**Product**
A benchtop robot for solid phase extraction. One needle feeds samples and solvents through cartridges, collects the extract in tubes, and injects it into the customer's chromatograph.

**Who needs it**
Water, food and clinical laboratories that now do this by hand, cartridge by cartridge, and want it to run overnight.

**What it must do**
- Take at least 25 cartridges of 6 mL and 15 of 3 mL in one loading, with a place left for a rack of the customer's samples.
- Send wash liquid to waste and extract to tubes.
- Reach the bottom of every collection tube.
- Move at 250 mm/s horizontally and 100 mm/s vertically.
- Push with 20 N at full vertical speed, and with 43 N at half speed to enter tight cartridge caps.
- Give no more than 1 mm under 20 N, up or down, at the front of its reach.
- Switch between loading and injecting within 0.5 s.

**Limits**
- At most 650 mm wide, 700 deep and 550 high, without plugs and waste hoses.
- At most 30 kg, for two people to lift.
- 230 V, 150 W.
- Solvent splashes and dilute acids. A spill of 1 litre among the cartridges and tubes must not reach the bench.
- Cartridges and tubes come out for loading and washing without tools.
- IEC 61010-1.

**What it must fit**
- Cartridges 15.5 and 11 mm across, 75 long, hanging by their rims.
- Collection tubes 16 x 75 and 12 x 75 mm.
- 1/16 inch tubing to the chromatograph and to a separate syringe pump.
- Keypad and pump, both separate units, by 9-way D-sub plugs.

**Volume and making**
- 150 a year.
- We have machining, sheet metal, welding, painting and printing in house, and regular suppliers for mouldings, castings, extrusions, rubber, springs, wire parts and assembled boards.

## Design

**What the needle has to reach**

The heights add up from the bench. A tray floor at 23 mm and a tube seat put the tubes between 54 and 129 mm. The cartridges hang above them, from 131 to 206 mm, and their holder ends at 209. The needle's tip must therefore travel from about 215 down to 54 mm, a stroke of 161 mm.

Two racks of 15 large cartridges and one of 20 small ones, at a pitch of 80 mm, meet the capacity. A fourth rack has a trough only, and a fifth place stays free for samples. From the leftmost cartridge to the injection port is 381 mm, and X gets 405. From the port to the foremost drain position is 239.5 mm, and Y gets 244.

**An arm from behind, not a gantry**

A gantry would support the needle at both ends. Its front beam would have to clear racks lifted out over the tray's edge, and its second guide would have to be aligned and kept clean of solvent. I choose an arm that reaches out of a rear housing, which leaves the front open and keeps the X guide dry. The open front also lets a hand under a needle that pushes with 43 N, so a clear hinged guard must enclose the needle's field, with a switch in the stop loop.

The price is leverage. With 20 N at the arm's tip, 341 mm ahead of the front X rod, the rods' spacing decides the stiffness. Two 20 mm rods 60 mm apart would carry 134 and 114 N, and the tip would give 2.6 mm in mid-span. Placed 174 mm apart, one behind the other, they carry 59 and 39 N. Each bends by F x 505³/(48EI), and the tip gives 0.42 mm. The 50 x 30 x 2 arm tube adds 0.08 mm (20 x 320³/(3 x 69,000 x 39,500)).

The front rod has two ball bushes and the rear rod one, on a folded steel tail. A cap's 43 N at full reach puts 124 N on the front rod, about 100 N of it on one bush rated at 882 N.

**Sorting waste from extract without more motors**

Each cartridge must drain first into a trough and then into its own tube. A motor for each rack would bring three drives and their leads into the wet area, and the racks would no longer lift out freely. Instead, each holder slides on rails, and the needle enters a hole in it and draws it along.

A shift of 93 mm brings all five rows over the trough, the rear row 7.5 mm inside its wall. A magnet of about 3 N holds the rear position. With sliding friction I allow 8 N. The needle's sleeve is loaded at most 14 mm below its guide, so it sees 8 x 14/1.5 = 75 N/mm².

**Horizontal drives**

X has a 57 mm stepper of 0.55 N m and a belt of 40 mm a turn. Its driver gives it 1.5 of its 2 A, so it pulls 2π x 0.55 x 0.75/0.04 = 65 N at standstill, of which I count on 26 N at speed. Some 3 kg accelerated at 2.5 m/s² needs 7.5 N plus friction.

The Y motor sits behind the X carriage, inside the housing, and its belt runs through the arm. This keeps its weight off the tip. Its 0.26 N m gives 41 N at standstill and 20 N at speed, against 8 N for drawing a holder, plus the mast's own friction.

The needle stands 43 mm beside the arm's axis, so a cap's 43 N load the two Y rods, 29 mm apart, with 85 and -42 N. The rods are 12 mm thick and drawn up against shoulders at both ends. As built-in beams, the loaded one bends by 0.06 mm; 8 mm rods would bend five times as much.

**A slim mast that still pushes 43 N**

A 20 mm stepper would fit inside the mast, but at about 0.02 N m it would stall near 14 N. A 28 mm motor of 0.12 N m stands on the mast's foot, behind the mast, and turns a lead screw of 5 mm a turn through a short belt. At an efficiency of 0.57 its full torque gives 2π x 0.12 x 0.57/0.005 = 86 N. A third of that, at full speed, is 28 N; half, at half speed, is 43 N.

The needle is 31.5 mm to the right of the screw and 10 mm in front of it. Two short blocks 19 mm apart on a 7 mm rail take 43 x 31.5/19 = 71 N each across the rail and 43 x 10/19 = 23 N off it, of a static 1,100 N. A stall doubles this. The needle is sleeved to 2.5 mm except at its tip, and passes an acetal foot that steadies it and strips caps off it.

**Injection and rinsing**

A crossbar behind the racks carries the port and the rinse wells. The needle's tapered tip seals in a PTFE seat at the port's floor. A bought six-port valve sits on the front panel, where its fittings can be reached, and a 1.5 N m gear motor turns it 60 degrees. At 300 degrees a second that takes 0.2 s.

**Making 150 a year**

Casting tools for the housing would not pay. Two 15 mm aluminium cheeks are milled, each with both rod seats in one set-up. Folded pans join them. The rods are screwed to the left cheek and float in the right one with 1.5 mm of end room, so the scatter of the folds does not strain them.

- The X carriage and the mast's aluminium fittings are milled from 6061, the Y carriage from 7075 for its 1 mm walls.
- The arm and mast are sawn box section, slotted.
- The tray is folded 3 mm aluminium with welded ends and no holes.
- Holders and tube carriers are milled polypropylene.
- The troughs are moulded, as there are 600 a year, in two depths, and each is a deep, tight basin. They have 1 degree of draft and a floor that falls 10 degrees to the drain.
- A hood and a small cable pad are printed in nylon.

**Leads that move**

A 20-way flat cable and an earth strap roll at about R18 between the shelf and the X carriage. Two 8-way flat cables roll on edge inside the arm at R16, within a folded PET guard that keeps them off the belt. The transfer tube stays outside the housing, in a coil that stretches.

The supply, inlet, boards, motors, guides, valve and needle are bought or assembled outside. A relay and a MOSFET in series cut all motor power when the stop loop opens.

**Assembly and service**

Base, left cheek, front panel and shelf come first, then the rods. The finished arm slides on from the right before the right cheek closes the frame. The X belt is tensioned from above. The mast is built on the bench and screwed to a shoe on the Y carriage. Electronics go in from behind, and tray and racks last. Racks lift out by hand.

**Check against the brief**

- Capacity: met, with 30 large and 20 small cartridges. The sample place is free, but its front 23 mm lie beyond the needle. The buyer has to say whether the sample rack can do without them.
- Waste, extract and tube depth: met by geometry, with the rear row 7.5 mm inside the trough, each outlet within 1 mm of its tube's axis, and the tip down to the tubes' underside at 54 mm.
- Fits: the seats are 15.8 and 11.3 mm wide for the cartridges and 16.4 and 12.4 mm for the tubes, to be tried with the customer's own. The 1/16 inch fittings and 9-way D-sub sockets are drawn in.
- Speeds, 20 N and 43 N: to be tested. The calculation leaves 28 N against 20, but no margin at 43 N, so a stronger Z motor has to be worked out before release.
- Stiffness: to be tested. X rods and arm tube give 0.50 mm of the 1 mm; the tail, the arm's twist under the offset needle and the play in the joints come on top and are still to be calculated. A cap's 43 N lift the needle by at least 1 mm at full reach, which costs only stroke.
- Valve: 0.2 s calculated; its torque under pressure is to be tested.
- Size: met without the guard, at about 580 x 630 x 480 mm over tube loop, tray and stop button. With the button off the rear panel, the depth is 609 mm to the mains inlet. The fit of guard and front button in the remaining 70, 91 and 70 mm has to be worked out.
- Mass: about 20 kg without the guard, an estimate to be weighed with the guard on.
- Power: the 24 V supply is rated at 150 W, so at full load its losses would take the mains draw above 150 W. The loads have to be added up, and mains draw is to be measured.
- Spill: to be tested. The tray holds 2.2 litres empty (438 x 245 x 21 mm) and about 1.6 round the racks. With its front wall close to the racks, their handles would stand 5 mm and the drain barbs 11 mm out over its edge, where drips would miss it. The wall therefore stands 20 mm further out: the barbs end 343 mm in front of the housing, and the wall's inner face is at 349. Whether drips follow the waste hoses over it is to be tested.
- Removal without tools: met, as holders, tube carriers and racks lift out by hand with the needle at home.
- Solvent and acid resistance of the coatings: to be tested. Mineral acids attack the needle's acetal holder and foot and its nylon clip, which need another plastic.
- IEC 61010-1: not met, as a hand can reach the moving needle until the guard and the front stop button are in. The guard's frame, hinges and switch, and its openings for the transfer tube and the waste hoses, have to be worked out. The robot is then to be tested with the guard on, including whether solvent vapour collects under it.

Some weak spots stay open. The port and rinse wells stand behind the tray, so a leak there reaches the bench until they get a drip pan. The crossbar lies within the needle's reach, so Z must home first and go down only at taught places. The steppers run without encoders, and Z has no brake: how lost steps are noticed, and whether the needle sinks without power, must be settled. The lead screw has 0.3 mm of end play, which a spring washer should take up. The stop button is on the rear panel, so the operator depends on the keypad's stop key. The button must move to the front of the guard's fixed frame, as the mast sweeps close past the housing's own front.

The model that follows still lacks the guard and the front stop button. I won't release it before both are in, as they protect hands.

design.py (build123d, millimetres) builds the pieces and their assembly, and ends with product, the parts list, where each made piece names the folder of its shop programs. Its other words: bodies: what moves as one, the first standing still; joins: how the copies of a body hold; joints: a tree, each at 0 in the pose drawn; lifts_off: kept on by its weight, or free to be pulled out; stops: copies that meet at the end of a range; couples: gears, screws, belts and cables; cables: drawn only; order: each copy with the way it comes from, and how far; show: about six seconds of the product at work; carries: the load of its use; yearly: how many are made in a year; spec: the ratings, loads, sizes and flows of such a product; drives: what moves each axis; tools: tool points with their payload; unit: two parts of one bought reducer or screw. Part 1 of 4:

FILE: design.py
"""Benchtop solid phase extraction robot: an X carriage in a rear housing, a cantilevered Y arm, a Z mast with the needle
a tray of racks with sliding cartridge holders, and a motor-driven injection valve."""

import math

from build123d import *


# ---------------------------------------------------------------- standard sizes
PITCH = {2: 0.4, 2.5: 0.45, 3: 0.5, 4: 0.7, 5: 0.8, 6: 1, 8: 0.75}  # M8 is the fine thread of ports and barbs
CLEAR = {2: 2.4, 2.5: 2.9, 3: 3.4, 4: 4.5, 5: 5.5, 6: 6.6}
COUNTERBORE = {2: 4.3, 3: 6, 4: 8}
SINK = 2.24  # ISO 10642 head over thread
CLINCH = {2.5: (4.2, 6.3, 1.5), 3: (4.2, 6.3, 1.5), 4: (5.4, 7.9, 2)}  # self-clinching nuts: hole, body, height
CLINCH_HOLE, STANDOFF_HOLE, STUD_HOLE, INSERT = CLINCH[4][0], 4.2, 4, 4  # self-clinching M4 nut, M3 standoff and M4 stud; M3 insert, across and long
LEAD_IN = 0.5
DOWEL_PRESS, BEARING_PRESS, BOND_GAP = 0.02, 0.01, 0.03  # the ball bushes are bonded in, which keeps their play
PANEL_T, STEEL_T, TUBE_PLAY, SLIP, RUNNING = 1.5, 2, 0.3, 0.02, 0.03  # a slip fit is H7 on h6, a running fit H7 on f7
SEAL_T, SEAL_FITTED = 1.5, 1  # soft washers of expanded PTFE, which a plastic nut squeezes by a third

# ---------------------------------------------------------------- housing: y from the front panel, z from the underside
WIDTH, DEPTH, HEIGHT, UNDERSIDE = 535, 250, 229, 49
CHEEK_T, CHEEK_PROUD, CHEEK_H, CHEEK_EDGE = 15, 6, 232, 1.5
INNER = WIDTH / 2 - CHEEK_T
COVER_Y, COVER_REBATE, COVER_R = (60, 238), 2, 3
CHEEK_WINDOWS = [((66, 222), (26, 118)), ((66, 182), (148, 206))]
CHEEK_POCKET, CHEEK_POCKET_DEEP = ((22, 58), (28, 118)), 11
FRONT_H, FRONT_LIP, FASCIA_Z, FASCIA_WALL, FASCIA_THREAD = 162, 10, 197, 2.5, 12
FASCIA_END = INNER - 0.2  # sawn to +-0.2, it always goes in between the cheeks
REAR_Y, REAR_HALF = DEPTH + PANEL_T, INNER + 13  # the rear panel lies on the cheeks' rear edges
FLANGE = 22  # depth of the sheet flanges that lie on the cheeks
BASE_SCREWS = [(y, 13) for y in (45, 140, 200)]
FRONT_SCREWS = [(14, z) for z in (19, 92)]
REAR_SCREW_X, REAR_SCREW_Z, REAR_SILL_SCREWS = 6.5, (26, 126, 201), [(-130, 12.5), (130, 12.5)]  # into the cheeks and the base
REAR_SCREWS = [(s * (INNER + REAR_SCREW_X), z) for s in (-1, 1) for z in REAR_SCREW_Z] + REAR_SILL_SCREWS
BASE_RIM = 20
COVER_SCREWS = [(85, 13), (220, 13), (150, 133)]
SHELF_SCREWS = [(y, 129) for y in (76, 108)]
FASCIA_SCREWS = [(y, HEIGHT - 7) for y in (7, 53)]
FOOT_D, FOOT_H, FOOT_SEAT, LEG_THREAD = 20, 15, 3.5, 10
LEG_H = UNDERSIDE - FOOT_H
LEGS = [(s * x, y) for s in (-1, 1) for x, y in ((241, 14), (227, 100), (227, 215))]
COVER_CLIP, CLIP_T, CLIP_R, CLIP_REACH = (-244, 140), 2, 1.6, 8  # P-clips of the transfer tube

# ---------------------------------------------------------------- electrics
SUPPLY_AT, SUPPLY_SIZE = (-130, 183), (159, 97, 30)
SUPPLY_HOLES = [(x, y) for x in (-58.5, 58.5) for y in (-38.5, 38.5)]
BOARD_AT, BOARD_SIZE, BOARD_T, BOARD_Z = (80, 193), (170, 96), 1.6, 10
BOARD_HOLES = [(x, y) for x in (-80, 80) for y in (-43, 43)] + [(-4, -43), (-4, 43)]
SOCKETS = {  # reference: x, y on the board, ways
    "J1": (-64, 40, 2), "J2": (62, 40, 2), "J3": (-66, -40, 4), "J6": (44, -40, 2), "J7": (-50, -40, 3), "J9": (62, -40, 4),
    "J10": (-22, 40, 6), "J11": (12, 40, 4), "J12": (36, 40, 3)}
FLAT_SOCKET, FLAT_T = (-24, -44), 0.3  # socket of the X axis' flat cable, and the thickness of all flat cables
# The carriage board joins the X axis' flat cable to the arm's leads; the mast board carries the level detector.
CARRIAGE_BOARD_AT, CARRIAGE_BOARD_SIZE, CARRIAGE_BOARD_HOLES, CARRIAGE_STANDOFF = (131, -1), (52, 36), [(9, 12), (-9, -11)], 8
CARRIAGE_SOCKETS = {"X": (11, -14), "Z motor": (21, -5), "Z signals": (21, 11), "Y motor": (-21, 0), "Y switch": (3, -3)}
MAST_BOARD_AT, MAST_BOARD_SIZE, MAST_BOARD_HOLES, MAST_SPACER = (-3, 128), (24, 56), [(-3, -16), (-3, 21)], CLINCH[2.5][2]
MAST_SOCKETS = {"Z motor": (5.8, -23), "Z signals": (-5.8, -23), "motor": (8.5, -13), "switch": (6, 24.5), "needle": (-8.5, -6)}
HOOD_WALL, HOOD_PLAY, HOOD_H = 1.2, 0.3, 5.4
POWER_SOCKETS, SOCKET_H = ("J1", "J2"), 10
SIGNAL_PINS, POWER_PINS = (2.5, 0.95), (3.96, 1.7)  # JST XH and VH: pitch, hole
EARTH_AT, BOND_AT, COVER_EARTH_AT = (-28, 228), (-28, 196), (-40, 212)  # x, y
REAR_EARTH_AT, FRONT_EARTH_AT = (-28, 60), (-28, 40)  # x, z
BOND_ANGLES = (215, 110, 320, 265, 50)  # lugs of the leads to supply, rear panel, arm, front panel and cover
INLET_AT, INLET_CUT, INLET_SCREW = (-90, 90), (27.5, 47.5), 20  # IEC C14 inlet with fuse and switch
STOP_AT, STOP_HOLE = (170, 190), 16.2
DSUBS, DSUB_CUT, DSUB_SCREW = [(x, 75) for x in (50, 92, 134)], (19.5, 11), 12.5  # D-sub 9
JACK_FLATS, JACK_H, JACK_STUD, JACK_THREAD = 4.75, 4.5, 5, (2.85, 0.635, 4)  # jack posts for a plug's 4-40 UNC locking screws
VENT, VENT_PITCH, VENT_COUNT, VENT_FIELDS = (4, 30), 10, 12, ((-160, 185), (20, 185), (-175, 45))
SWITCH_SIZE, SWITCH_BASE, SWITCH_H, SWITCH_SLOT, SWITCH_SCREW = (15, 5), 2, 7, 3, 5.5  # slotted optical switch
FLAG, FLAG_HOLE, FLAG_SEAT = (2, 10), 2.05, 5.5  # a dowel, bonded into each carriage, breaks its switch's beam

# ---------------------------------------------------------------- belts: 2 mm pitch, 20 teeth, 40 mm a turn
BELT_W, PULLEY_OD, BELT_BACK, PULLEY_FLANGE, PULLEY_MID = 6, 12.22, 6.74, 16, 11.5
CLAMP_SIZE, CLAMP_SCREW, IDLER_W = (20, 12.6, 3), 4.4, 9
MOTOR_57 = dict(side=56.4, length=41, pitch=47.14, pilot=38.1, boss=1.6, shaft=6.35, reach=21, corner=4)  # NEMA 23
MOTOR_42 = dict(side=42.3, length=34, pitch=31, pilot=22, boss=2, shaft=5, reach=24, corner=4.5)  # NEMA 17
MOTOR_28 = dict(side=28, length=51, pitch=23, pilot=22, boss=2, shaft=5, reach=20, corner=2.5)  # NEMA 11
Z_PULLEY, Z_BELT_CENTRES = dict(teeth=16, od=9.68, flange=13, mid=9.5), 28  # two equal pulleys and an endless belt of 88

# ---------------------------------------------------------------- X axis
# They are screwed to the left cheek and float in the right one, so that only the folded pans set the cheeks' distance.
X_ROD_D, X_RODS_Y, X_ROD_Z, X_ROD_SEAT, X_ROD_THREAD = 20, (31, 205), 143, 5, 15
X_ROD_FREE, X_ROD_END_PLAY = 8, 1.5
BALL_BUSH_D, BALL_BUSH_L, X_BUMPER = 32, 42, (38, 8)
BUSH_FLANGE_D, BUSH_FLANGE_T, BUSH_BOLT_R, BUSH_SINK = 54, 8, 21.5, 5.1  # LMF20UU
SHELF_Y, SHELF_Z, SHELF_TAB = (16, 146), 117, (64, 120)
X_MOTOR_X, X_IDLER_X, X_PAD_Y, IDLER_POST, IDLER_POST_D = -214, 236, 53, 12, 12
SLIDER_X, SLIDER_Y, SLIDER_T, SLIDER_SCREWS, SLIDER_TRAVEL = (-27, 8), (-9, 25), 3, [(-20, 18), (0, 18)], 6  # from the idler's axis
LANE_Y, LEAD_CLAMP_X, LEAD_CLAMP_H, LEAD_CLAMP_SCREW, LEAD_CLAMP_SLOT = 117, 6, 4, 17.5, (28, 1)  # the rolling flat cable and earth strap
X_BELT_Y, X_BELT_Z = X_PAD_Y + BELT_BACK, SHELF_Z - STEEL_T + IDLER_POST + IDLER_W / 2
TENSION = 3  # length of the slots under the Y motor

# ---------------------------------------------------------------- arm: x and z from its axis, y from the front panel
ARM_X, ARM_Z, ARM_W, ARM_H, ARM_WALL, ARM_TIP = -222, 230, 50, 30, 2, -310
ARM_LEVEL = ARM_Z - UNDERSIDE
ARM_SLOT_W, ARM_SLOT_END = 13, -277
PLUG_W, PLUG_H = ARM_W - 2 * ARM_WALL - TUBE_PLAY, ARM_H - 2 * ARM_WALL - TUBE_PLAY
CARRIAGE_X, CARRIAGE_Y, CARRIAGE_Z, CARRIAGE_WEB = (-21, 63), (12, 50), (-58, 33), 7
ROD_LEVEL, POCKET_X, POCKET_Z = X_ROD_Z - ARM_LEVEL, 24, (-19, 14)
X_RANGE = tuple(s * (INNER - X_BUMPER[1]) - ARM_X - end for s, end in zip((-1, 1), CARRIAGE_X))
X_CLAMP_X, X_FLAG = 31, (16, 15)
ROOT_Y, ROOT_FLANGE, CAP_T = (-2, CARRIAGE_Y[0]), 4, 10
TUBE_END = ROOT_Y[1] - ROOT_FLANGE
Y_RANGE = (-9, 235)
# Root and cap are drawn up against the rods' shoulders. The belt runs between the rods, at their level.
Y_LEVEL, Y_ROD_D, Y_ROD_X, Y_JOURNAL, Y_ROD_SEAT, Y_ROD_SHORT, Y_ROD_THREAD = 3, 12, 14.5, 8, 6, 0.3, 12
Y_RODS = [(-Y_ROD_X, Y_LEVEL), (Y_ROD_X, Y_LEVEL)]
Y_ROD_ENDS, Y_SHOULDERS = (ARM_TIP + CAP_T - Y_ROD_SEAT + Y_ROD_SHORT, TUBE_END - Y_ROD_SHORT), (ARM_TIP + CAP_T, ROOT_Y[0])
ROOT_SCREWS, ROOT_DOWELS, DOWEL_SLOT = [(-16, -8), (18, -8)], [(-19, 9), (19, 9)], 1
TUBE_SCREWS, CAP_SIDE_Y = {1: [(-11, 2), (11, 2)], -1: [(-15, 2), (17, 2)]}, ARM_TIP + 6.5  # above and below
BELT_WINDOW, CABLE_WAY, CABLE_WAY_D, Y_SWITCH = (9, (-10, 11.3)), (10.5, -9), 6, (-15, -9)
Y_MOTOR_X, Y_MOTOR_Y, Y_IDLER_Y = 19, 84, -284
TAIL_SCREWS = [(46, -10), (46, 10), (32, -13), (32, 25)]
TAIL_T, TAIL_Z, TAIL_FLANGE, TAIL_KNEES, TAIL_EYE = 3, (-24, 32), 53, (110, 150), 28
TAIL_GROMMET, TAIL_GROMMET_D, TAIL_TAB, TAIL_CLAMP_X = (168, -5), 16, (-4, 44), 1  # the tab's end and width
EARTH_POST, EARTH_WAY = (33, 0), (57, 0)
FORK_W, FORK_H, FORK_SEAT = 12, 12, 2.5
Y_CARRIAGE_AT, Y_CARRIAGE_L, FIN_W, FIN_TOP = -40, 42, 12, 17.5
Y_CARRIAGE_Z, Y_CHANNEL_TOP = (-11.8, ARM_H / 2 - ARM_WALL - 0.5), -5.5
SKIRT_STEP, Y_FLAG_SEAT = 1.5, 5  # skirt and flag stay clear of the home switch while the rear bumpers give
Y_CEILING, Y_POCKET_TOP = Y_LEVEL + BELT_BACK, Y_LEVEL + PULLEY_FLANGE / 2 + 0.5  # over the belt and over the idler
BUSH_D, BUSH_L, Y_BUMPER = 14, 12, (16, 4)  # wrapped bushes, ISO 3547, which take their size from a seat of 14 H7
# The mast's flat cables are clamped on the tail and in the Y carriage, and roll between the two inside a guard.
FLAT_W, FLAT_Z = 4.5, -9.9
FLAT_CLAMP_AT, FLAT_CLAMP = (59.5, 2), dict(length=6, screw=14, rim=3, height=3, slot=(21, 0.6))
SKIRT_X, ANVIL_X, ANVIL_Y, ANVIL_SCREW_Z, PAD_T, PAD_DIMPLE = -12.5, (-10, -7.5), (2, 12), -9.2, 1.7, 0.6
GUARD_T, GUARD_H, GUARD_FLOOR, GUARD_ROOF, GUARD_NOTCH = 0.5, 6.2, -12, -4.8, 14  # floor and roof reach to these x
GUARD_Z, GUARD_SEAT, GUARD_TONGUE, GUARD_GROOVE, GUARD_PLAY = (-PLUG_H / 2, GUARD_H - PLUG_H / 2), 2, 17, 2.6, 0.3

# ---------------------------------------------------------------- mast: from its axis and its lower end
MAST_X, MAST_Y, MAST_Z, MAST_W, MAST_D, MAST_H, MAST_WALL = -210.5, -56, 252, 24, 32, 225, 1.5
MAST_FRONT = MAST_WALL - MAST_D / 2  # inside of the front wall
SHOE_X, SHOE_Y, SHOE_T = (-19.5, 14.5), (-24, 37), 6
LUG_X, LUG_W, LUG_H, LUG_SCREWS = -3, 14, 26, (5, 15)
FIN_SCREWS = (4, 16)  # along the Y carriage
SPINE_W, SPINE_T, SPINE_SCREWS = 16, 4, (7.5, 15)
SPINE_FACE = MAST_FRONT + SPINE_T
SCREW_Y, LEAD, SCREW_D, SCREW_NECK = 4, 5, 6, 5  # lead screw Tr6 x 5
MAST_FOOT_T, FOOT_POST, FOOT_POST_SCREW, FOOT_DECK = 5, (6.5, 18), 4.5, ((-23.5, 8), (22, 39))
Z_MOTOR_X, Z_MOTOR_FACE, Z_BELT_Z = -8, 34, 15  # the motor hangs behind the mast
Z_MOTOR_Y = SCREW_Y + math.sqrt(Z_BELT_CENTRES ** 2 - Z_MOTOR_X ** 2)
Z_PLATE_W, Z_PLATE_T, Z_PLATE_LEG, Z_TENSION = 29, 4, (5.5, 15), 0.9  # the motor's holes have play to tension the belt
BELT_NOTCH, LEAD_NOTCH, LEAD_NOTCH_X = (20, 23), (7, 16.5), -3  # in the mast's rear wall
RAIL_L, RAIL_MID, RAIL_PITCH, RAIL_COUNT, RAIL_H = 199, 118, 15, 13, 8  # miniature rail, size 7
# Two short blocks share the needle's tilting moment: at 60 N each takes 100 N across and 32 N off the rail, of a static 1100 N.
BLOCK_L, BLOCK_BODY, BLOCKS_MID, BLOCK_HOLES = 19, 9.6, -0.5, [(0, -6), (0, 6)]
BLOCKS = (BLOCKS_MID - BLOCK_L / 2, BLOCKS_MID + BLOCK_L / 2)
RAIL_SCREWS = [RAIL_MID + (k - (RAIL_COUNT - 1) / 2) * RAIL_PITCH for k in range(RAIL_COUNT)]
LID_T, CAP_BOTTOM, CAP_SCREW_Z = 1.5, 218, 220.5
BEARING, BEARING_RELIEF, BEARING_END_PLAY = (4, 9, 4), 7, 0.3  # 684
Z_RANGE, SLIDE_AT, MAST_SLOT_W = (-1, 160), 198, 12.4
SLIDE_W, SLIDE_Y, SLIDE_Z = 19, (SPINE_FACE + RAIL_H, 13.5), (-13, 12)
NUT_D, NUT_L, NUT_SCREW, NUT_ANGLES = 8.5, 6, 7, (70, 110)
Z_SWITCH_Y, Z_SWITCH_SEAT = 11.2, 1
BAR_X, BAR_W, BAR_H, DROP_X, DROP_Z = (8, 34), 9, 11, 22, -20  # needle arm, from the slide
NEEDLE_X, NEEDLE_Y, NEEDLE_D, NEEDLE_TIP = 31.5, -6, 1.5, 214
# A sleeve stiffens all of the needle but its tip. Guided by the foot, it buckles at 170 N on a cap, and at 125 N if it misses
# the port
SLEEVE_D, SLEEVE_START, NEEDLE_BORE = 2.5, 6, 0.8
NEEDLE_WAY = SLEEVE_D + 0.5  # in the port and the holders' drive holes
HUB_D, HUB_FLATS, HUB_THREAD, WASHER = 5, 6.35, 8, (4.3, 9, 0.8)  # a nut under the holder takes the needle's thrust
PROBE_LUG, PROBE_LEAD_D, LEAD_CLIP_REACH = dict(t=0.5, barrel=2.4, start=4.6, end=8.5), 1.1, 4.5
GRIP_W, GRIP_Z, GRIP_BLOCK, GRIP_Y, GRIP_BACK, GRIP_TONGUE, GRIP_SCREW = 12, (-46, -9), 18, (-15, 4), 1.5, 4, (30.5, -14)
CLAMP_X, CLAMP_Z = NEEDLE_X - 2, GRIP_Z[0] + GRIP_BLOCK / 2  # the screw that clamps the needle's lead
TOE_Z, TOE_H, TOE_LEG, TOE_SCREW = -38, 8, 5, 4.5  # needle foot

# ---------------------------------------------------------------- tray: from its underside, at the racks' mid-length
TRAY_Y, TRAY_Z, TRAY_W, TRAY_D, TRAY_H, TRAY_T = -216.5, 20, 444, 231, 46, 3
TRAY_AHEAD = 20  # the front wall stands this much further out, past the racks' handles and drain barbs
TRAY_LIP, TRAY_OVER, TRAY_NOTCH, TRAY_EAR = 24, 508, (12, 45), (232.5, 7)
TRAY_TAB, TRAY_TAB_X, TRAY_TAB_HOLE = (7, 4), 160, 8  # two tabs of the rear wall locate the tray in its deck
SUPPORT_X, SUPPORT_W, SUPPORT_POST, SUPPORT_ARM, SUPPORT_TOP, SUPPORT_END = 243, 16, 14, 28, 130, -215
SUPPORT_SCREWS, DECK_SCREWS = (62, 118), (-120, -200)  # heights above the bench; y
DECK_T, DECK_FRONT, DECK_REAR, DECK_NOSE, DECK_FEET = 5, -296, -92, 212, [(-198, -280), (198, -280)]
RACK_PITCH, RACK_PLACES, RACK_MID = 80, 5, 10
RACK_X = [RACK_MID + (k - RACK_PLACES // 2) * RACK_PITCH for k in range(RACK_PLACES)]
LOCATOR_L, LOCATOR_H, LOCATOR_Y, LOCATOR_LEAD, TOOTH = 410, 10, 104.5, 3, (8, 5.5)
LOCATOR_W = TRAY_D / 2 - TRAY_T - LOCATOR_Y

# ---------------------------------------------------------------- rack: from the middle of its underside
RACK_W, RACK_L, RACK_H, RACK_REAR_H, RACK_T, RACK_SKIRT = 79, 208, 162, 158, 2, 32
RACK_SLOT, RACK_SLOT_Z, FACING_T, FACING_Z = (12, 65), 57, 0.8, 28
HANDLE_W, HANDLE_OUT, HANDLE_H, HANDLE_LIP, HANDLE_R, HANDLE_TOP, HANDLE_SCREW = 50, 16, 15, 2.5, 3, 141, (15, 7.5)
RAIL_T, RAIL_TOP, RAIL_BOTTOM, RAIL_LEDGE, RAIL_TAB = 1.2, 153, 115, 6, 14
HOLDER_W, HOLDER_L, HOLDER_H, HOLDER_TONGUE, RIB_H, RIB_W = 78, 102, 33, 5, 3, 2
HOLDER_TRAVEL, HOLDER_PLAY = RACK_L - 2 * RACK_T - HOLDER_L, 1
ROW_PITCH = 18
ROWS = [HOLDER_L / 2 + k * ROW_PITCH for k in range(-2, 3)]  # from the holder's front; its holes lie the same either way round
# Drawn this far forward, a holder frees all tubes and has all outlets over the trough: the rear row 7.5 inside its wall,
# the front row 2.5 inside the needle's reach.
HOLDER_SHIFT = 93
COLUMNS_6, COLUMNS_3, TUBE_COLUMNS_6 = [-24, 0, 24], [(k - 1.5) * 16.8 for k in range(4)], [-23, 0, 23]
# Tabless cartridges, 15.5 and 11 across and 75 long, hang through their seats by the rim, 2 mm clear of trough and tubes.
SEAT_6, SEAT_3, GROOVE_W, RIM_GAP = 15.8, 11.3, 5.5, 10
DRIVE_6, DRIVE_3, DRIVE_MOUTH = (12, 94), (10.4, 96.5), 7
MAGNET, MAGNET_X, MAGNET_SEAT, MAGNET_POINT = (6, 3), 16.5, (5.9, 3.2), 1.75  # about 3 N on a steel stud keeps a holder at its rear stop
# Collection tubes 16 x 75 (10 mL) and 12 x 75 (5 mL), whose floor the needle reaches
TUBE_SEAT_6, TUBE_SEAT_3, TUBE_H, TUBE_DEEP, TUBE_TOP = 16.4, 12.4, 75, 26, 106
CARRIER_W, CARRIER_Y, CARRIER_H = 66, (5, 97), TUBE_TOP - TUBE_H + TUBE_DEEP - RACK_T
PEG_D, PEGS = 8, (24, 78)
BAIL_D, BAIL_HOLE, BAIL_DEEP, BAIL_SPAN, BAIL_R, BAIL_TOP = 2.5, 2.4, 15, 84, 8, 144
BAIL_FOOT, BAIL_X_6, BAIL_X_3 = RACK_T + CARRIER_H - BAIL_DEEP, 12, 0  # the bail stands in a lane between the cartridges
TROUGH_W, TROUGH_Y, TROUGH_TOP, TROUGH_WALL, DRAFT = 66, (-99, 4.5), TUBE_TOP, 3, 1
TROUGH_BOTTOM, DEEP_BOTTOM, BARB_Z, DEEP_BARB_Z, BARB_COLLAR, BARB_FLATS = 34, 20, 54, 31, 6.5, 14
SMALL_BARB = dict(flats=10, hose=6)  # the black rack's
TROUGH_SUMP, TROUGH_SLOPE, TROUGH_SKIRT = 6.7, 10, 2  # the floor falls to just under the barb's nut
TROUGH_TAB, TROUGH_TAB_X, TROUGH_SLOT, BARB_HOLE, BARB_NUT_H = (1.5, 20), 30.4, (2.5, 19), 8.2, 6

# ---------------------------------------------------------------- crossbar and valve: heights above the bench
BAR_Y, BAR_TOP, BAR_L, BAR_D, BAR_T = -55, 177, 498, 20, 11
HANGER_W, HANGER_T, HANGER_ARM, HANGER_R, HANGER_Z, HANGER_SCREWS = 12, 6, 12, 2.2, (135, 190), (141, 184)
PORT_X, PORT_D, PORT_L, PORT_SPIGOT, PORT_CAP_H, PORT_BORE, PORT_FLOOR = 207, 11, 33, 6, 5, 4, 10
FITTING_D, FITTING_PITCH, FITTING_THREAD, FITTING_DEEP, PORT_WAY = 6.35, 0.907, 6.5, 8.5, 1  # 1/4-28 flat-bottom port
PORT_GROOVE, PORT_GROOVE_Z, PORT_FUNNEL = (1.5, 0.4), -16, 6
# The needle's tapered tip seals in a PTFE seat on the port's floor
NEEDLE_END, NEEDLE_TAPER, SEAT_L, SEAT_BORE, LINER_BORE, CAP_GAP = 1, 2, 4, 1.2, NEEDLE_WAY, 0.3
CAP_SPIGOT = BAR_T - PORT_SPIGOT - 0.2
LINER_L = PORT_L + BAR_T + CAP_GAP - CAP_SPIGOT - PORT_FLOOR - SEAT_L  # the cap bears on the liner, and the liner on the seat
RINSE_X, RINSE_L, RINSE_W, RINSE_RIM, RINSE_SCREW = 143, 36, 13, 2.5, 22.5
RINSE_WELL, RINSE_DRAIN, RINSE_DEEP, RINSE_SHALLOW, RINSE_BASIN, RINSE_THREAD = -11, 9, 54, 19, 4.5, 13
PLUGS, PLUG_HEADS = (85, 186), (5.5, 2.5)
VALVE_X, VALVE_Z, VALVE_D, VALVE_FACE, VALVE_SCREW = 206, 111, 34, 28, 11  # z forward from the panel
VALVE_FLANGE_D, VALVE_FLANGE_T, VALVE_SEAT, VALVE_BORE, VALVE_BOLT_R, VALVE_BOLTS = 56, 5, 1, 12, 23.5, (10, 130, 250)
PORT_R, NUT_TIP, CAPILLARY_D, CAPILLARY_BORE, CAPILLARY_R = 8.5, 40, 1.6, 0.6, 4  # 1/16 inch tube in 10-32 ports
VALVE_PILLAR, VALVE_PLATE_D, VANE_R, VANE_ANGLE, VALVE_TURN = 40, 62, 19.5, 160, 60
GEAR_BOLT_R, GEAR_BOSS, VALVE_PLATE_T = 14, 22, 3
PLATE_Z = -PANEL_T - VALVE_PILLAR
COUPLING_D, COUPLING_Z, COUPLING_SCREWS, VANE_T = 18, (-33, -8), (-28, -14), 5
COLUMN_LEAN = 44
COLUMN_PATH = [(18, 90, 270), (3, COLUMN_LEAN, 0), (9, 0, 0)]  # straight, bend, way of the bend
VENT_PATH = [(14, 90, 0), (10, 65, 90), (17, 65, 270), (30, 0, 0)]

X, Y, Z = Vector(1, 0, 0), Vector(0, 1, 0), Vector(0, 0, 1)
UP, DOWN = (Align.CENTER, Align.CENTER, Align.MIN), (Align.CENTER, Align.CENTER, Align.MAX)
CUT = Mode.SUBTRACT
SIDES = (-1, 1)


# ================================================================ features
def on(point, out, x=None):
    """A place on a face, with z along the face's outward normal."""
    return Location(Plane(origin=point, z_dir=out, x_dir=x) if x else Plane(origin=point, z_dir=out))


def span(middle, size):
    return middle - size / 2, middle + size / 2


def polar(radius, angle, z=0):
    return radius * math.cos(math.radians(angle)), radius * math.sin(math.radians(angle)), z


def square(pitch):
    return [(a * pitch / 2, b * pitch / 2) for a in SIDES for b in SIDES]


def block(x, y, z, r=0, along=Z, mode=Mode.ADD):
    """A rectangle extruded between limits, its corners rounded to r about one axis."""
    size, middle = Vector(*(abs(b - a) for a, b in (x, y, z))), Vector(*((a + b) / 2 for a, b in (x, y, z)))
    plane = Plane(origin=middle, z_dir=along, x_dir=Y if along == X else X)
    w, h = abs(size.dot(plane.x_dir)), abs(size.dot(plane.y_dir))
    with BuildSketch(plane) as outline:
        RectangleRounded(w, h, r) if r else Rectangle(w, h)
    extrude(outline.sketch, amount=size.dot(along) / 2, both=True, mode=mode)


def drill(points, out, d, depth, mouth=0):
    """Holes into the face whose normal is out; mouth is the diameter of a 90 degree countersink or lead-in."""
    with Locations(*[on(p, out) for p in points]):
        Cylinder(d / 2, depth, align=DOWN, mode=CUT)
        if mouth:
            Cone(d / 2, mouth / 2, (mouth - d) / 2, align=DOWN, mode=CUT)


def tap(points, out, m, depth, blind=True):
    """Tapped holes at the major diameter; under a blind thread the core hole runs on for two pitches."""
    drill(points, out, m, depth)
    if blind:
        drill(points, out, m - PITCH[m], depth + 2 * PITCH[m])


def slots(points, out, along, length, d, depth):
    with BuildSketch(*[Plane(origin=p, z_dir=out, x_dir=along) for p in points]) as outline:
        SlotCenterToCenter(length, d)
    extrude(outline.sketch, amount=-depth, mode=CUT)


def fold(start, end, first, second, t, r=None):
    """A right-angle bend about the line from start to end, between the two sheets that lie toward first and second."""
    r, way = r or t, Vector(end) - Vector(start)
    with BuildSketch(Plane(origin=start, x_dir=first, z_dir=first.cross(second))) as section:
        Circle(r + t)
        Circle(r, mode=CUT)
        Rectangle(r + t, r + t, align=(Align.MIN, Align.MIN), mode=Mode.INTERSECT)
    extrude(section.sketch, amount=way.length, dir=way.normalized())


def turned(*profile, mode=Mode.ADD):
    """Revolves a closed profile of (diameter, z) about the z axis."""
    with BuildSketch(Plane.XZ) as section:
        Polygon(*[(d / 2, z) for d, z in profile], align=None)
    revolve(section.sketch, Axis.Z, mode=mode)


def hexagon(flats, z0, z1, mode=Mode.ADD, at=(0, 0)):
    with BuildSketch(Plane.XY.offset(z0)) as outline:
        with Locations(at):
            RegularPolygon(flats / 2, 6, major_radius=False)
    extrude(outline.sketch, amount=z1 - z0, mode=mode)


def lead_in(part, way, size=LEAD_IN):
    """Chamfers the outline of the faces that lie furthest toward way."""
    chamfer([e for f in part.faces().group_by(Axis((0, 0, 0), way))[-1] for e in f.outer_wire().edges()], size)


# ================================================================ housing
X_ROD_SCREWS = list(zip(X_RODS_Y, (CHEEK_T, CHEEK_T - COVER_REBATE)))  # y, and the cheek's thickness there


def cheek(side):
    """An end cheek, from its inner face: black posts in front and behind, and between them a frame that the cover wraps."""
    out = side * X
    with BuildPart() as part:
        block((0, side * CHEEK_T), (-CHEEK_PROUD, DEPTH), (0, CHEEK_H), 4, X)
        block((0, side * CHEEK_T), COVER_Y, (HEIGHT - 10, CHEEK_H + 10), 5.5, X, CUT)
        lead_in(part, out, CHEEK_EDGE)
        block((side * (CHEEK_T - COVER_REBATE), side * CHEEK_T), COVER_Y, (0, CHEEK_H), mode=CUT)
        for window in CHEEK_WINDOWS:
            block((0, side * CHEEK_T), *window, 10, X, CUT)
        block((0, side * CHEEK_POCKET_DEEP), *CHEEK_POCKET, 10, X, CUT)
        tap([(0, y, z) for y, z in BASE_SCREWS + SHELF_SCREWS + COVER_SCREWS], -out, 4, CHEEK_T, blind=False)
        tap([(0, y, z) for y, z in FRONT_SCREWS], -out, 4, 8)
        tap([(side * REAR_SCREW_X, DEPTH, z) for z in REAR_SCREW_Z], Y, 4, 8)
        drill([(0, y, X_ROD_Z) for y in X_RODS_Y], -out, X_ROD_D + SLIP, X_ROD_SEAT if side < 0 else X_ROD_FREE + X_ROD_END_PLAY, X_ROD_D + 2 * LEAD_IN)
        drill([(side * CHEEK_T, y, z) for y, z in FASCIA_SCREWS], out, CLEAR[4], CHEEK_T)
        drill([(side * CHEEK_T, y, z) for y, z in FASCIA_SCREWS], out, COUNTERBORE[4], 4.5)
        if side < 0:  # the rods' screws and the X home switch
            drill([(side * t, y, X_ROD_Z) for y, t in X_ROD_SCREWS], out, CLEAR[6], CHEEK_T, 6 * SINK)
            tap([(0, X_FLAG[0], ARM_LEVEL + X_FLAG[1] + s * SWITCH_SCREW) for s in SIDES], -out, 2, 5)
    return part.part


def make_left_cheek():
    return cheek(-1)


def make_right_cheek():
    return cheek(1)


def make_base():
    t, edge, front, rear = STEEL_T, INNER - 2 * STEEL_T, 6, DEPTH - 2 * STEEL_T
    with BuildPart() as part:
        block((-edge, edge), (front, rear), (0, t))
        for s in SIDES:
            fold((s * edge, front + FLANGE, 2 * t), (s * edge, rear - FLANGE, 2 * t), -Z, s * X, t)
            block((s * (INNER - t), s * INNER), (front + FLANGE, rear - FLANGE), (2 * t, FLANGE))
            drill([(s * INNER, y, z) for y, z in BASE_SCREWS], s * X, CLEAR[4], t)
        for y, s in ((front, -1), (rear, 1)):
            fold((12 - edge, y, 2 * t), (edge - 12, y, 2 * t), -Z, s * Y, t)
            block((12 - edge, edge - 12), (y + s * t, y + 2 * s * t), (2 * t, BASE_RIM))
        drill([(x, DEPTH, z) for x, z in REAR_SILL_SCREWS], Y, CLINCH_HOLE, t)
        drill([(x, y, t) for x, y in LEGS], Z, CLEAR[4], t)
        drill([(*EARTH_AT, t), (*BOND_AT, t)], Z, STUD_HOLE, t)
        drill([(SUPPLY_AT[0] + x, SUPPLY_AT[1] + y, t) for x, y in SUPPLY_HOLES], Z, CLEAR[3], t)
        drill([(BOARD_AT[0] + x, BOARD_AT[1] + y, t) for x, y in BOARD_HOLES], Z, STANDOFF_HOLE, t)
    return part.part


def make_front_panel():
    t, edge, valve = PANEL_T, INNER - 2 * PANEL_T, Vector(VALVE_X, 0, VALVE_Z - UNDERSIDE)
    bend_z, flange = FRONT_H - 2 * t, (3, SHELF_Z + 2)
    with BuildPart() as part:
        block((-edge, edge), (0, t), (0, bend_z))
        fold((2 - edge, 2 * t, bend_z), (edge - 2, 2 * t, bend_z), -Y, Z, t)
        block((2 - edge, edge - 2), (2 * t, FRONT_LIP), (FRONT_H - t, FRONT_H))
        for s in SIDES:
            fold((s * edge, 2 * t, flange[0]), (s * edge, 2 * t, flange[1]), -Y, s * X, t)
            block((s * (INNER - t), s * INNER), (2 * t, FLANGE), flange)
            drill([(s * INNER, *p) for p in FRONT_SCREWS], s * X, CLEAR[4], t)
        drill([(s * SUPPORT_X, 0, z - UNDERSIDE) for s in SIDES for z in SUPPORT_SCREWS + HANGER_SCREWS], -Y, CLINCH_HOLE, t)
        drill([valve], -Y, 32, t)
        drill([valve + (polar(VALVE_BOLT_R, a)[0], 0, polar(VALVE_BOLT_R, a)[1]) for a in VALVE_BOLTS], -Y, CLEAR[4], t)
        drill([(FRONT_EARTH_AT[0], 0, FRONT_EARTH_AT[1])], -Y, STUD_HOLE, t)
    return part.part


def make_rear_panel():
    t, sheet, lip, top = PANEL_T, (DEPTH, REAR_Y), INNER - 2, HEIGHT - PANEL_T
    with BuildPart() as part:
        block((-REAR_HALF, REAR_HALF), sheet, (0, top - 2 * t), 3, Y)
        fold((-lip, DEPTH - t, top - 2 * t), (lip, DEPTH - t, top - 2 * t), Y, Z, t)
        block((-lip, lip), (REAR_Y - FLANGE, DEPTH - t), (top - t, top))
        drill([(x, REAR_Y, z) for x, z in REAR_SCREWS], Y, 5, t)
        block(span(INLET_AT[0], INLET_CUT[0]), sheet, span(INLET_AT[1], INLET_CUT[1]), 2, Y, CUT)
        drill([(INLET_AT[0] + s * INLET_SCREW, REAR_Y, INLET_AT[1]) for s in SIDES], Y, CLEAR[3], PANEL_T)
        drill([(STOP_AT[0], REAR_Y, STOP_AT[1])], Y, STOP_HOLE, PANEL_T)
        drill([(REAR_EARTH_AT[0], REAR_Y, REAR_EARTH_AT[1])], Y, STUD_HOLE, PANEL_T)
        for x, z in DSUBS:
            block(span(x, DSUB_CUT[0]), sheet, span(z, DSUB_CUT[1]), 3, Y, CUT)
            drill([(x + s * DSUB_SCREW, REAR_Y, z) for s in SIDES], Y, 3.1, PANEL_T)
        slots([(x + (k - (VENT_COUNT - 1) / 2) * VENT_PITCH, REAR_Y, z) for x, z in VENT_FIELDS for k in range(VENT_COUNT)], Y, Z, VENT[1], VENT[0], PANEL_T)
    return part.part


def make_cover():
    t, inside, y = PANEL_T, WIDTH / 2 - COVER_REBATE, (COVER_Y[0] + 0.4, COVER_Y[1] - 0.4)
    edge, bend_z = inside - COVER_R, HEIGHT - t - COVER_R
    with BuildPart() as part:
        block((-edge, edge), y, (HEIGHT - t, HEIGHT))
        block((0.5 - INNER, INNER - 0.5), (y[1], REAR_Y), (HEIGHT - t, HEIGHT))  # lies on the rear panel's lip
        for s in SIDES:
            fold((s * edge, y[0], bend_z), (s * edge, y[1], bend_z), Z, s * X, t, COVER_R)
            block((s * inside, s * (inside + t)), y, (0, bend_z))
            drill([(s * (inside + t), *p) for p in COVER_SCREWS], s * X, CLEAR[4], t)
        drill([(*COVER_EARTH_AT, HEIGHT)], Z, STUD_HOLE, t)
        drill([(*COVER_CLIP, HEIGHT)], Z, CLINCH[3][0], t)
    return part.part


def fascia_outline():
    """The extruded section as (y, z, corner radius): a face with a rounded brow and a sill, two screw ports, a ledge for the cover."""
    w, top, rear, port = FASCIA_WALL, HEIGHT, COVER_Y[0], 4.5
    (front_port, z), (rear_port, _) = FASCIA_SCREWS
    return [(-3, FASCIA_Z, 0.5), (w, FASCIA_Z, 0.5), (w, z - port, 1), (front_port + port, z - port, 2), (front_port + port, top - w, 1),
            (rear_port - port, top - w, 1), (rear_port - port, z - port, 2), (rear_port + port, z - port, 2), (rear_port + port, top - PANEL_T - w, 1),
            (rear + 8, top - PANEL_T - w, 0.5), (rear + 8, top - PANEL_T, 0.5), (rear, top - PANEL_T, 0), (rear, top, 0.5),
            (0, top, 4), (0, FASCIA_Z + 4.5, 0), (-3, FASCIA_Z + 2, 0.5)]


def section_of(plane, outline):
    with BuildSketch(plane) as section:
        Polygon(*[p[:2] for p in outline], align=None)
        for u, v, r in outline:
            if r:
                fillet(section.vertices().sort_by_distance((u, v, 0))[0], r)
    return section.sketch


def make_fascia():
    with BuildPart() as part:
        extrude(section_of(Plane.YZ, fascia_outline()), amount=FASCIA_END, both=True)
        drill([(FASCIA_END, y, z) for y, z in FASCIA_SCREWS], X, 4 - PITCH[4], 2 * FASCIA_END)
        for s in SIDES:
            tap([(s * FASCIA_END, y, z) for y, z in FASCIA_SCREWS], s * X, 4, FASCIA_THREAD, blind=False)
    return part.part


def make_leg():
    with BuildPart() as part:
        Cylinder(FOOT_D / 2, LEG_H, align=UP)
        chamfer(part.edges().filter_by(GeomType.CIRCLE), LEAD_IN)
        tap([(0, 0, LEG_H)], Z, 4, LEG_THREAD)
        tap([(0, 0, 0)], -Z, 4, LEG_THREAD)
    return part.part


def make_controller_board():
    with BuildPart() as part:
        block(span(0, BOARD_SIZE[0]), span(0, BOARD_SIZE[1]), (0, BOARD_T))
        drill([(x, y, BOARD_T) for x, y in BOARD_HOLES], Z, 3.2, BOARD_T)
        for ref, (x, y, ways) in SOCKETS.items():
            pitch, hole = POWER_PINS if ref in POWER_SOCKETS else SIGNAL_PINS
            drill([(x + (k - (ways - 1) / 2) * pitch, y, BOARD_T) for k in range(ways)], Z, hole, BOARD_T)
    return part.part


def small_board(size, holes, d):
    with BuildPart() as part:
        block(span(0, size[0]), span(0, size[1]), (0, BOARD_T))
        drill([(x, y, BOARD_T) for x, y in holes], Z, d, BOARD_T)
    return part.part


def make_carriage_board():
    return small_board(CARRIAGE_BOARD_SIZE, CARRIAGE_BOARD_HOLES, 3.2)


def make_mast_board():
    return small_board(MAST_BOARD_SIZE, MAST_BOARD_HOLES, 2.7)


def make_board_hood():  # keeps splashes off the mast board; from the board's underside
    (width, length), top = (size + 2 * HOOD_PLAY for size in MAST_BOARD_SIZE), BOARD_T + HOOD_H
    inside = (HOOD_PLAY - MAST_SPACER, top - HOOD_WALL)
    with BuildPart() as part:
        block(span(0, width + 2 * HOOD_WALL), span(0, length + 2 * HOOD_WALL), (inside[0], top), 1.5)
        block(span(0, width), (-length, length / 2), inside, mode=CUT)  # open below, for the flat cables
        block((0, width), span(MAST_SOCKETS["motor"][1], 8), inside, mode=CUT)
        block((-width, 0), span(MAST_SOCKETS["needle"][1], 6), inside, mode=CUT)
        block(span(MAST_SOCKETS["switch"][0], 7), (0, length), inside, mode=CUT)
        with Locations(*[(x, y, BOARD_T) for x, y in MAST_BOARD_HOLES]):
            Cylinder(2.7, HOOD_H, align=UP)
        drill([(x, y, top) for x, y in MAST_BOARD_HOLES], Z, CLEAR[2.5], HOOD_H)
    return part.part


# ================================================================ X axis
def make_drive_shelf():  # carries the X drive and the rolling cables
    t, edge, top = STEEL_T, INNER - 2 * STEEL_T, SHELF_Z
    front, rear = SHELF_Y[0] + 2 * t, SHELF_Y[1] - 2 * t
    with BuildPart() as part:
        block((-edge, edge), (front, rear), (top - t, top))
        for y, s in ((front, -1), (rear, 1)):
            fold((6 - edge, y, top - 2 * t), (edge - 6, y, top - 2 * t), Z, s * Y, t)
            block((6 - edge, edge - 6), (y + s * t, y + 2 * s * t), (top - 20, top - 2 * t))
        for s in SIDES:
            fold((s * edge, SHELF_TAB[0], top + t), (s * edge, SHELF_TAB[1], top + t), -Z, s * X, t)
            block((s * (INNER - t), s * INNER), SHELF_TAB, (top + t, top + 20))
            drill([(s * INNER, y, z) for y, z in SHELF_SCREWS], s * X, CLEAR[4], t)
        drill([(X_MOTOR_X, X_BELT_Y, top)], Z, MOTOR_57["pilot"] + 0.3, t)
        drill([(X_MOTOR_X + a, X_BELT_Y + b, top) for a, b in square(MOTOR_57["pitch"])], Z, CLEAR[4], t)
        slots([(X_IDLER_X, X_BELT_Y, top)], Z, X, SLIDER_TRAVEL, IDLER_POST_D + 0.5, t)
        slots([(X_IDLER_X + a, X_BELT_Y + b, top) for a, b in SLIDER_SCREWS], Z, X, SLIDER_TRAVEL, CLEAR[4], t)
        drill([(LEAD_CLAMP_X, LANE_Y + s * LEAD_CLAMP_SCREW, top) for s in SIDES], Z, CLEAR[3], t)
    return part.part


def make_idler_slider():  # under the shelf; drawn along with the idler to tension the X belt, and locked from above
    with BuildPart() as part:
        block(SLIDER_X, SLIDER_Y, (0, SLIDER_T), 3)
        drill([(0, 0, SLIDER_T)], Z, CLEAR[3], SLIDER_T)
        tap([(x, y, SLIDER_T) for x, y in SLIDER_SCREWS], Z, 4, SLIDER_T, blind=False)
    return part.part


def make_idler_post():
    with BuildPart() as part:
        Cylinder(IDLER_POST_D / 2, IDLER_POST, align=UP)
        chamfer(part.edges().filter_by(GeomType.CIRCLE), LEAD_IN)
        tap([(0, 0, IDLER_POST)], Z, 3, IDLER_POST, blind=False)
    return part.part


def belt_window(y):
    """The way for the Y belt, and beside it the hole for the mast's flat cables."""
    block(span(0, BELT_WINDOW[0]), y, BELT_WINDOW[1], 3.5, Y, CUT)
    drill([(CABLE_WAY[0], y[1], CABLE_WAY[1])], Y, CABLE_WAY_D, y[1] - y[0])


def make_x_carriage():
    (left, right), (front, rear) = CARRIAGE_X, CARRIAGE_Y
    web, belt = front + CARRIAGE_WEB, X_BELT_Z - ARM_LEVEL
    with BuildPart() as part:
        block(CARRIAGE_X, CARRIAGE_Y, CARRIAGE_Z, 4, Y)
        block(span(X_CLAMP_X, CLAMP_SIZE[0]), (rear, X_PAD_Y), span(belt, CLAMP_SIZE[1] + 2), 2, Y)
        block((left - 10, POCKET_X), (web, rear), POCKET_Z, 6, Y, CUT)
        belt_window((front, web))
        drill([(right, X_RODS_Y[0], ROD_LEVEL)], X, BALL_BUSH_D + BOND_GAP, right - left, BALL_BUSH_D + 2 * LEAD_IN)  # seat of both ball bushes
        drill([(left, X_RODS_Y[0], ROD_LEVEL)], -X, BALL_BUSH_D + BOND_GAP, 1, BALL_BUSH_D + 2 * LEAD_IN)
        drill([(x, web, z) for x, z in Y_RODS + ROOT_SCREWS], Y, CLEAR[4], CARRIAGE_WEB)
        locating, clocking = [(x, front, z) for x, z in ROOT_DOWELS]
        drill([locating], -Y, 2.5, CARRIAGE_WEB)
        slots([clocking], -Y, X, DOWEL_SLOT, 2.5 + SLIP, CARRIAGE_WEB)  # the second dowel only clocks the arm
        drill([(x, front, z) for x, z in TAIL_SCREWS + [EARTH_WAY]], -Y, CLEAR[4], rear - front)
        drill([(x, front, z) for x, z in TAIL_SCREWS], -Y, COUNTERBORE[4], 4)
        tap([(EARTH_POST[0], front, EARTH_POST[1])], -Y, 4, 8)
        tap([(X_CLAMP_X, X_PAD_Y, belt + s * CLAMP_SCREW) for s in SIDES], Y, 2, 4.5)
        drill([(left, *X_FLAG)], -X, FLAG_HOLE, FLAG_SEAT)
    return part.part


BUSH_BOLTS = [polar(BUSH_BOLT_R, 45 + 90 * k)[:2] for k in range(4)]

def make_carriage_tail():  # carries the Y motor and the rear ball bush, whose holes have 0.5 of play each way to level the arm
    t, face, (low, high), rod = TAIL_T, CARRIAGE_Y[1], TAIL_Z, X_RODS_Y[1]
    corner, tab = (Y_MOTOR_X + t, face + 2 * t), span(LANE_Y, TAIL_TAB[1])
    eye_y, eye_z = span(rod, 2 * TAIL_EYE), span(ROD_LEVEL, 2 * TAIL_EYE)
    outline = [(corner[1], low, 0), (TAIL_KNEES[1], low, 10), (eye_y[0], eye_z[0], 20), (eye_y[1], eye_z[0], 20), (eye_y[1], eye_z[1], 20),
               (TAIL_KNEES[0], high, 10), (corner[1], high, 0)]
    with BuildPart() as part:
        extrude(section_of(Plane.YZ.offset(Y_MOTOR_X), outline), amount=t, dir=-X)
        fold((*corner, low), (*corner, high), -X, -Y, t)
        block((corner[0], TAIL_FLANGE), (face, face + t), TAIL_Z)
        fillet(part.edges().filter_by(Axis.Y).group_by(Axis.X)[-1], 3)
        fold((Y_MOTOR_X - 2 * t, tab[0], low), (Y_MOTOR_X - 2 * t, tab[1], low), X, -Z, t)  # the tab of the moving lead clamp
        block((TAIL_TAB[0], Y_MOTOR_X - 2 * t), tab, (low - 2 * t, low - t))
        drill([(TAIL_CLAMP_X, LANE_Y + s * LEAD_CLAMP_SCREW, low - t) for s in SIDES], Z, CLEAR[3], t)
        drill([(Y_MOTOR_X, CARRIAGE_BOARD_AT[0] - a, CARRIAGE_BOARD_AT[1] + b) for a, b in CARRIAGE_BOARD_HOLES], X, STANDOFF_HOLE, t)
        slots([(Y_MOTOR_X, Y_MOTOR_Y, Y_LEVEL)], X, Y, TENSION, MOTOR_42["pilot"] + 0.3, t)
        slots([(Y_MOTOR_X, Y_MOTOR_Y + a, Y_LEVEL + b) for a, b in square(MOTOR_42["pitch"])], X, Y, TENSION, CLEAR[3], t)
        tap([(Y_MOTOR_X, FLAT_CLAMP_AT[0], FLAT_CLAMP_AT[1] + s * FLAT_CLAMP["screw"]) for s in SIDES], X, 3, t, blind=False)
        drill([(Y_MOTOR_X, *TAIL_GROMMET)], X, TAIL_GROMMET_D, t)
        block((Y_MOTOR_X - t, Y_MOTOR_X), span(TAIL_GROMMET[0], TAIL_GROMMET_D - 1.5), (TAIL_GROMMET[1], high), mode=CUT)  # the grommet snaps in from above
        drill([(Y_MOTOR_X, rod, ROD_LEVEL)], X, BALL_BUSH_D + 1, t)
        drill([(Y_MOTOR_X, rod + a, ROD_LEVEL + b) for a, b in BUSH_BOLTS], X, CLEAR[5], t)
        drill([(x, face, z) for x, z in TAIL_SCREWS], -Y, CLINCH_HOLE, t)
    return part.part


def bumper(rod, size):
    with BuildPart() as part:
        Cylinder(size[0] / 2, size[1], align=UP)
        drill([(0, 0, size[1])], Z, rod - 0.3, size[1])
    return part.part


def make_x_bumper():
    return bumper(X_ROD_D, X_BUMPER)


def make_y_bumper():
    return bumper(Y_ROD_D, Y_BUMPER)


# ================================================================ arm
def make_arm_tube():
    top = ARM_H / 2
    with BuildPart() as part:
        block(span(0, ARM_W), (ARM_TIP, TUBE_END), span(0, ARM_H), 1, Y)
        block(span(0, ARM_W - 2 * ARM_WALL), (ARM_TIP, TUBE_END), span(0, ARM_H - 2 * ARM_WALL), mode=CUT)
        block(span(0, ARM_SLOT_W), (ARM_SLOT_END, TUBE_END + 10), (top - ARM_WALL, top), 3.5, Z, CUT)
        for s in SIDES:
            drill([(x, y, s * top) for x, y in TUBE_SCREWS[s]], s * Z, CLEAR[2.5], ARM_WALL, 2.5 * SINK)
            drill([(s * ARM_W / 2, CAP_SIDE_Y, Y_LEVEL)], s * X, CLEAR[2.5], ARM_WALL, 2.5 * SINK)
    return part.part


def guard_seat(y):
    """A groove round the tongue that an end of the cable guard slips over."""
    wall, (low, high) = GUARD_T + 0.05, GUARD_Z
    block((GUARD_TONGUE - GUARD_GROOVE, ARM_W), y, (-ARM_H, high - wall + GUARD_GROOVE), 1.3, Y, CUT)
    block((GUARD_TONGUE, PLUG_W / 2 - wall), y, (low + wall, high - wall), 1, Y)


def make_arm_root():
    front, rear = ROOT_Y
    with BuildPart() as part:
        block(span(0, PLUG_W), (front, TUBE_END), span(0, PLUG_H), 1.5, Y)
        lead_in(part, -Y)
        block(span(0, ARM_W), (TUBE_END, rear), span(0, ARM_H), 1, Y)
        belt_window(ROOT_Y)
        guard_seat((front, front + GUARD_SEAT))
        drill([(x, front, z) for x, z in Y_RODS], -Y, Y_JOURNAL, TUBE_END - front, Y_JOURNAL + 2 * LEAD_IN)
        drill([(x, rear, z) for x, z in Y_RODS], Y, CLEAR[4], ROOT_FLANGE)
        tap([(x, rear, z) for x, z in ROOT_SCREWS], Y, 4, 6.2)
        drill([(x, rear, z) for x, z in ROOT_DOWELS], Y, 2.5 - DOWEL_PRESS, rear - front)
        tap([(Y_SWITCH[0] + s * SWITCH_SCREW, front, Y_SWITCH[1]) for s in SIDES], -Y, 2, 3.8)
        for s in SIDES:
            tap([(x, y, s * PLUG_H / 2) for x, y in TUBE_SCREWS[s]], s * Z, 2.5, 4.8)
    return part.part


def make_arm_cap():
    inside = ARM_TIP + CAP_T
    with BuildPart() as part:
        block(span(0, PLUG_W), (ARM_TIP, inside), span(0, PLUG_H), 1.5, Y)
        lead_in(part, -Y)
        block(span(0, FORK_W + 0.1), (inside - FORK_SEAT, inside), span(0, ARM_H), mode=CUT)
        guard_seat((inside - GUARD_SEAT, inside))
        drill([(x, inside, z) for x, z in Y_RODS], Y, Y_JOURNAL, Y_ROD_SEAT, Y_JOURNAL + 2 * LEAD_IN)
        drill([(x, ARM_TIP, z) for x, z in Y_RODS + [(0, Y_LEVEL)]], -Y, CLEAR[4], CAP_T, 4 * SINK)
        for s in SIDES:
            tap([(s * PLUG_W / 2, CAP_SIDE_Y, Y_LEVEL)], s * X, 2.5, PLUG_W / 2 - Y_ROD_X, blind=False)
    return part.part


def make_cable_guard():  # a smooth floor under the mast's flat cables, and a roof that keeps them from belt and idler
    t, (low, high), back, ear = GUARD_T, GUARD_Z, PLUG_W / 2, GUARD_TONGUE - 2
    front, rear = Y_SHOULDERS[0] + GUARD_PLAY, Y_SHOULDERS[1] - GUARD_PLAY
    ends = (front - GUARD_SEAT, rear + GUARD_SEAT)
    with BuildPart() as part:
        block((back - t, back), ends, (low + 2 * t, high - 2 * t))
        for s, z, edge, end in ((-1, low, GUARD_FLOOR, rear), (1, high, GUARD_ROOF, rear - GUARD_NOTCH)):
            fold((back - 2 * t, ends[0], z - 2 * s * t), (back - 2 * t, ends[1], z - 2 * s * t), s * Z, X, t)
            block((ear, back - 2 * t), ends, (z - s * t, z))
            block((edge, ear), (front, end), (z - s * t, z))
    return part.part


def make_idler_fork():  # from the idler's axis
    back, throat = ARM_TIP + CAP_T - FORK_SEAT - Y_IDLER_Y, -PULLEY_FLANGE / 2 - 1.5
    with BuildPart() as part:
        block(span(0, FORK_W), (back, 4.5), span(0, FORK_H))
        block(span(0, IDLER_W), (throat, 10), span(0, FORK_H), 2.2, Z, CUT)
        drill([(FORK_W / 2, 0, 0)], X, 3 - DOWEL_PRESS, FORK_W)
        tap([(0, back, 0)], -Y, 4, throat - back, blind=False)
    return part.part


def make_y_carriage():  # from its middle
    half, side, (bottom, top) = Y_CARRIAGE_L / 2, ARM_W / 2 - ARM_WALL - 0.5, Y_CARRIAGE_Z
    with BuildPart() as part:
        block((-side, side), (-half, half), (bottom, top), 0.5)
        block(span(0, FIN_W), (0, half), (top, FIN_TOP), 1.5)
        block((SKIRT_X, side), (-half, half), (bottom, Y_CHANNEL_TOP), mode=CUT)  # over the flat cables' bow
        block((-side, SKIRT_X), (half - SKIRT_STEP, half), (bottom, Y_CHANNEL_TOP), mode=CUT)  # over the home switch
        block(ANVIL_X, ANVIL_Y, (bottom, Y_CHANNEL_TOP), 1)  # the pad presses the flat cables on this anvil
        block(span(0, FORK_W + 1), (-half, half), (bottom, Y_CEILING), mode=CUT)  # the belt is clamped to this ceiling
        block(span(0, FORK_W + 1), (-half - 10, 0), (bottom, Y_POCKET_TOP), 3.2, Z, CUT)  # over the idler
        drill([(x, half, z) for x, z in Y_RODS], Y, BUSH_D, Y_CARRIAGE_L, BUSH_D + 0.6)
        drill([(x, -half, z) for x, z in Y_RODS], -Y, BUSH_D, 1, BUSH_D + 0.6)
        tap([(0, y, FIN_TOP) for y in FIN_SCREWS], Z, 3, FIN_TOP - Y_CEILING, blind=False)
        tap([(s * CLAMP_SCREW, half / 2, Y_CEILING) for s in SIDES], -Z, 2, 3.8)
        drill([(Y_SWITCH[0], half - SKIRT_STEP, Y_SWITCH[1])], Y, FLAG_HOLE, Y_FLAG_SEAT)
        tap([(-side, sum(ANVIL_Y) / 2, ANVIL_SCREW_Z)], -X, 3, side + SKIRT_X, blind=False)
    return part.part


def make_cable_pad():  # from the anvil's face; the screw's tip turns in a dimple, and the heel limits the squeeze
    face, top = -2 * FLAT_T, Y_CHANNEL_TOP - 0.2
    with BuildPart() as part:
        block((face - PAD_T, face), ANVIL_Y, (Y_CARRIAGE_Z[0], top))
        block((face, 0), ANVIL_Y, (FLAT_Z + FLAT_W / 2 + 0.2, top))
        drill([(face - PAD_T, sum(ANVIL_Y) / 2, ANVIL_SCREW_Z)], -X, CLEAR[3], PAD_DIMPLE)
    return part.part


# ================================================================ mast
FIN_HOLES = [(ARM_X - MAST_X, Y_CARRIAGE_AT + y - MAST_Y) for y in FIN_SCREWS]
Z_PLATE_LEGS = [s * (Z_PLATE_W - Z_PLATE_LEG[0]) / 2 for s in SIDES]  # from the motor's axis
MAST_BOARD_SCREWS = [(MAST_BOARD_AT[0] - a, MAST_BOARD_AT[1] + b) for a, b in MAST_BOARD_HOLES]
CORE_X, CORE_Y = span(0, MAST_W - 2 * MAST_WALL - TUBE_PLAY), (SPINE_FACE, MAST_D / 2 - MAST_WALL - TUBE_PLAY)


def make_mast_shoe():
    with BuildPart() as part:
        block(SHOE_X, SHOE_Y, (-SHOE_T, 0), 2)
        block(span(LUG_X, LUG_W), (SHOE_Y[0], -MAST_D / 2), (0, LUG_H), 1)
        block(span(FIN_HOLES[0][0], FIN_W + 0.1), SHOE_Y, (-SHOE_T, ARM_Z + FIN_TOP - MAST_Z), mode=CUT)  # keyed on the fin
        drill([(x, y, 0) for x, y in FIN_HOLES], Z, CLEAR[3], SHOE_T, 3 * SINK)
        drill([(LUG_X, SHOE_Y[0], z) for z in LUG_SCREWS], -Y, CLEAR[4], -MAST_D / 2 - SHOE_Y[0])
        tap([(SHOE_X[1], NEEDLE_Y + s * TOE_SCREW, -SHOE_T / 2) for s in SIDES], X, 3, 6)
    return part.part
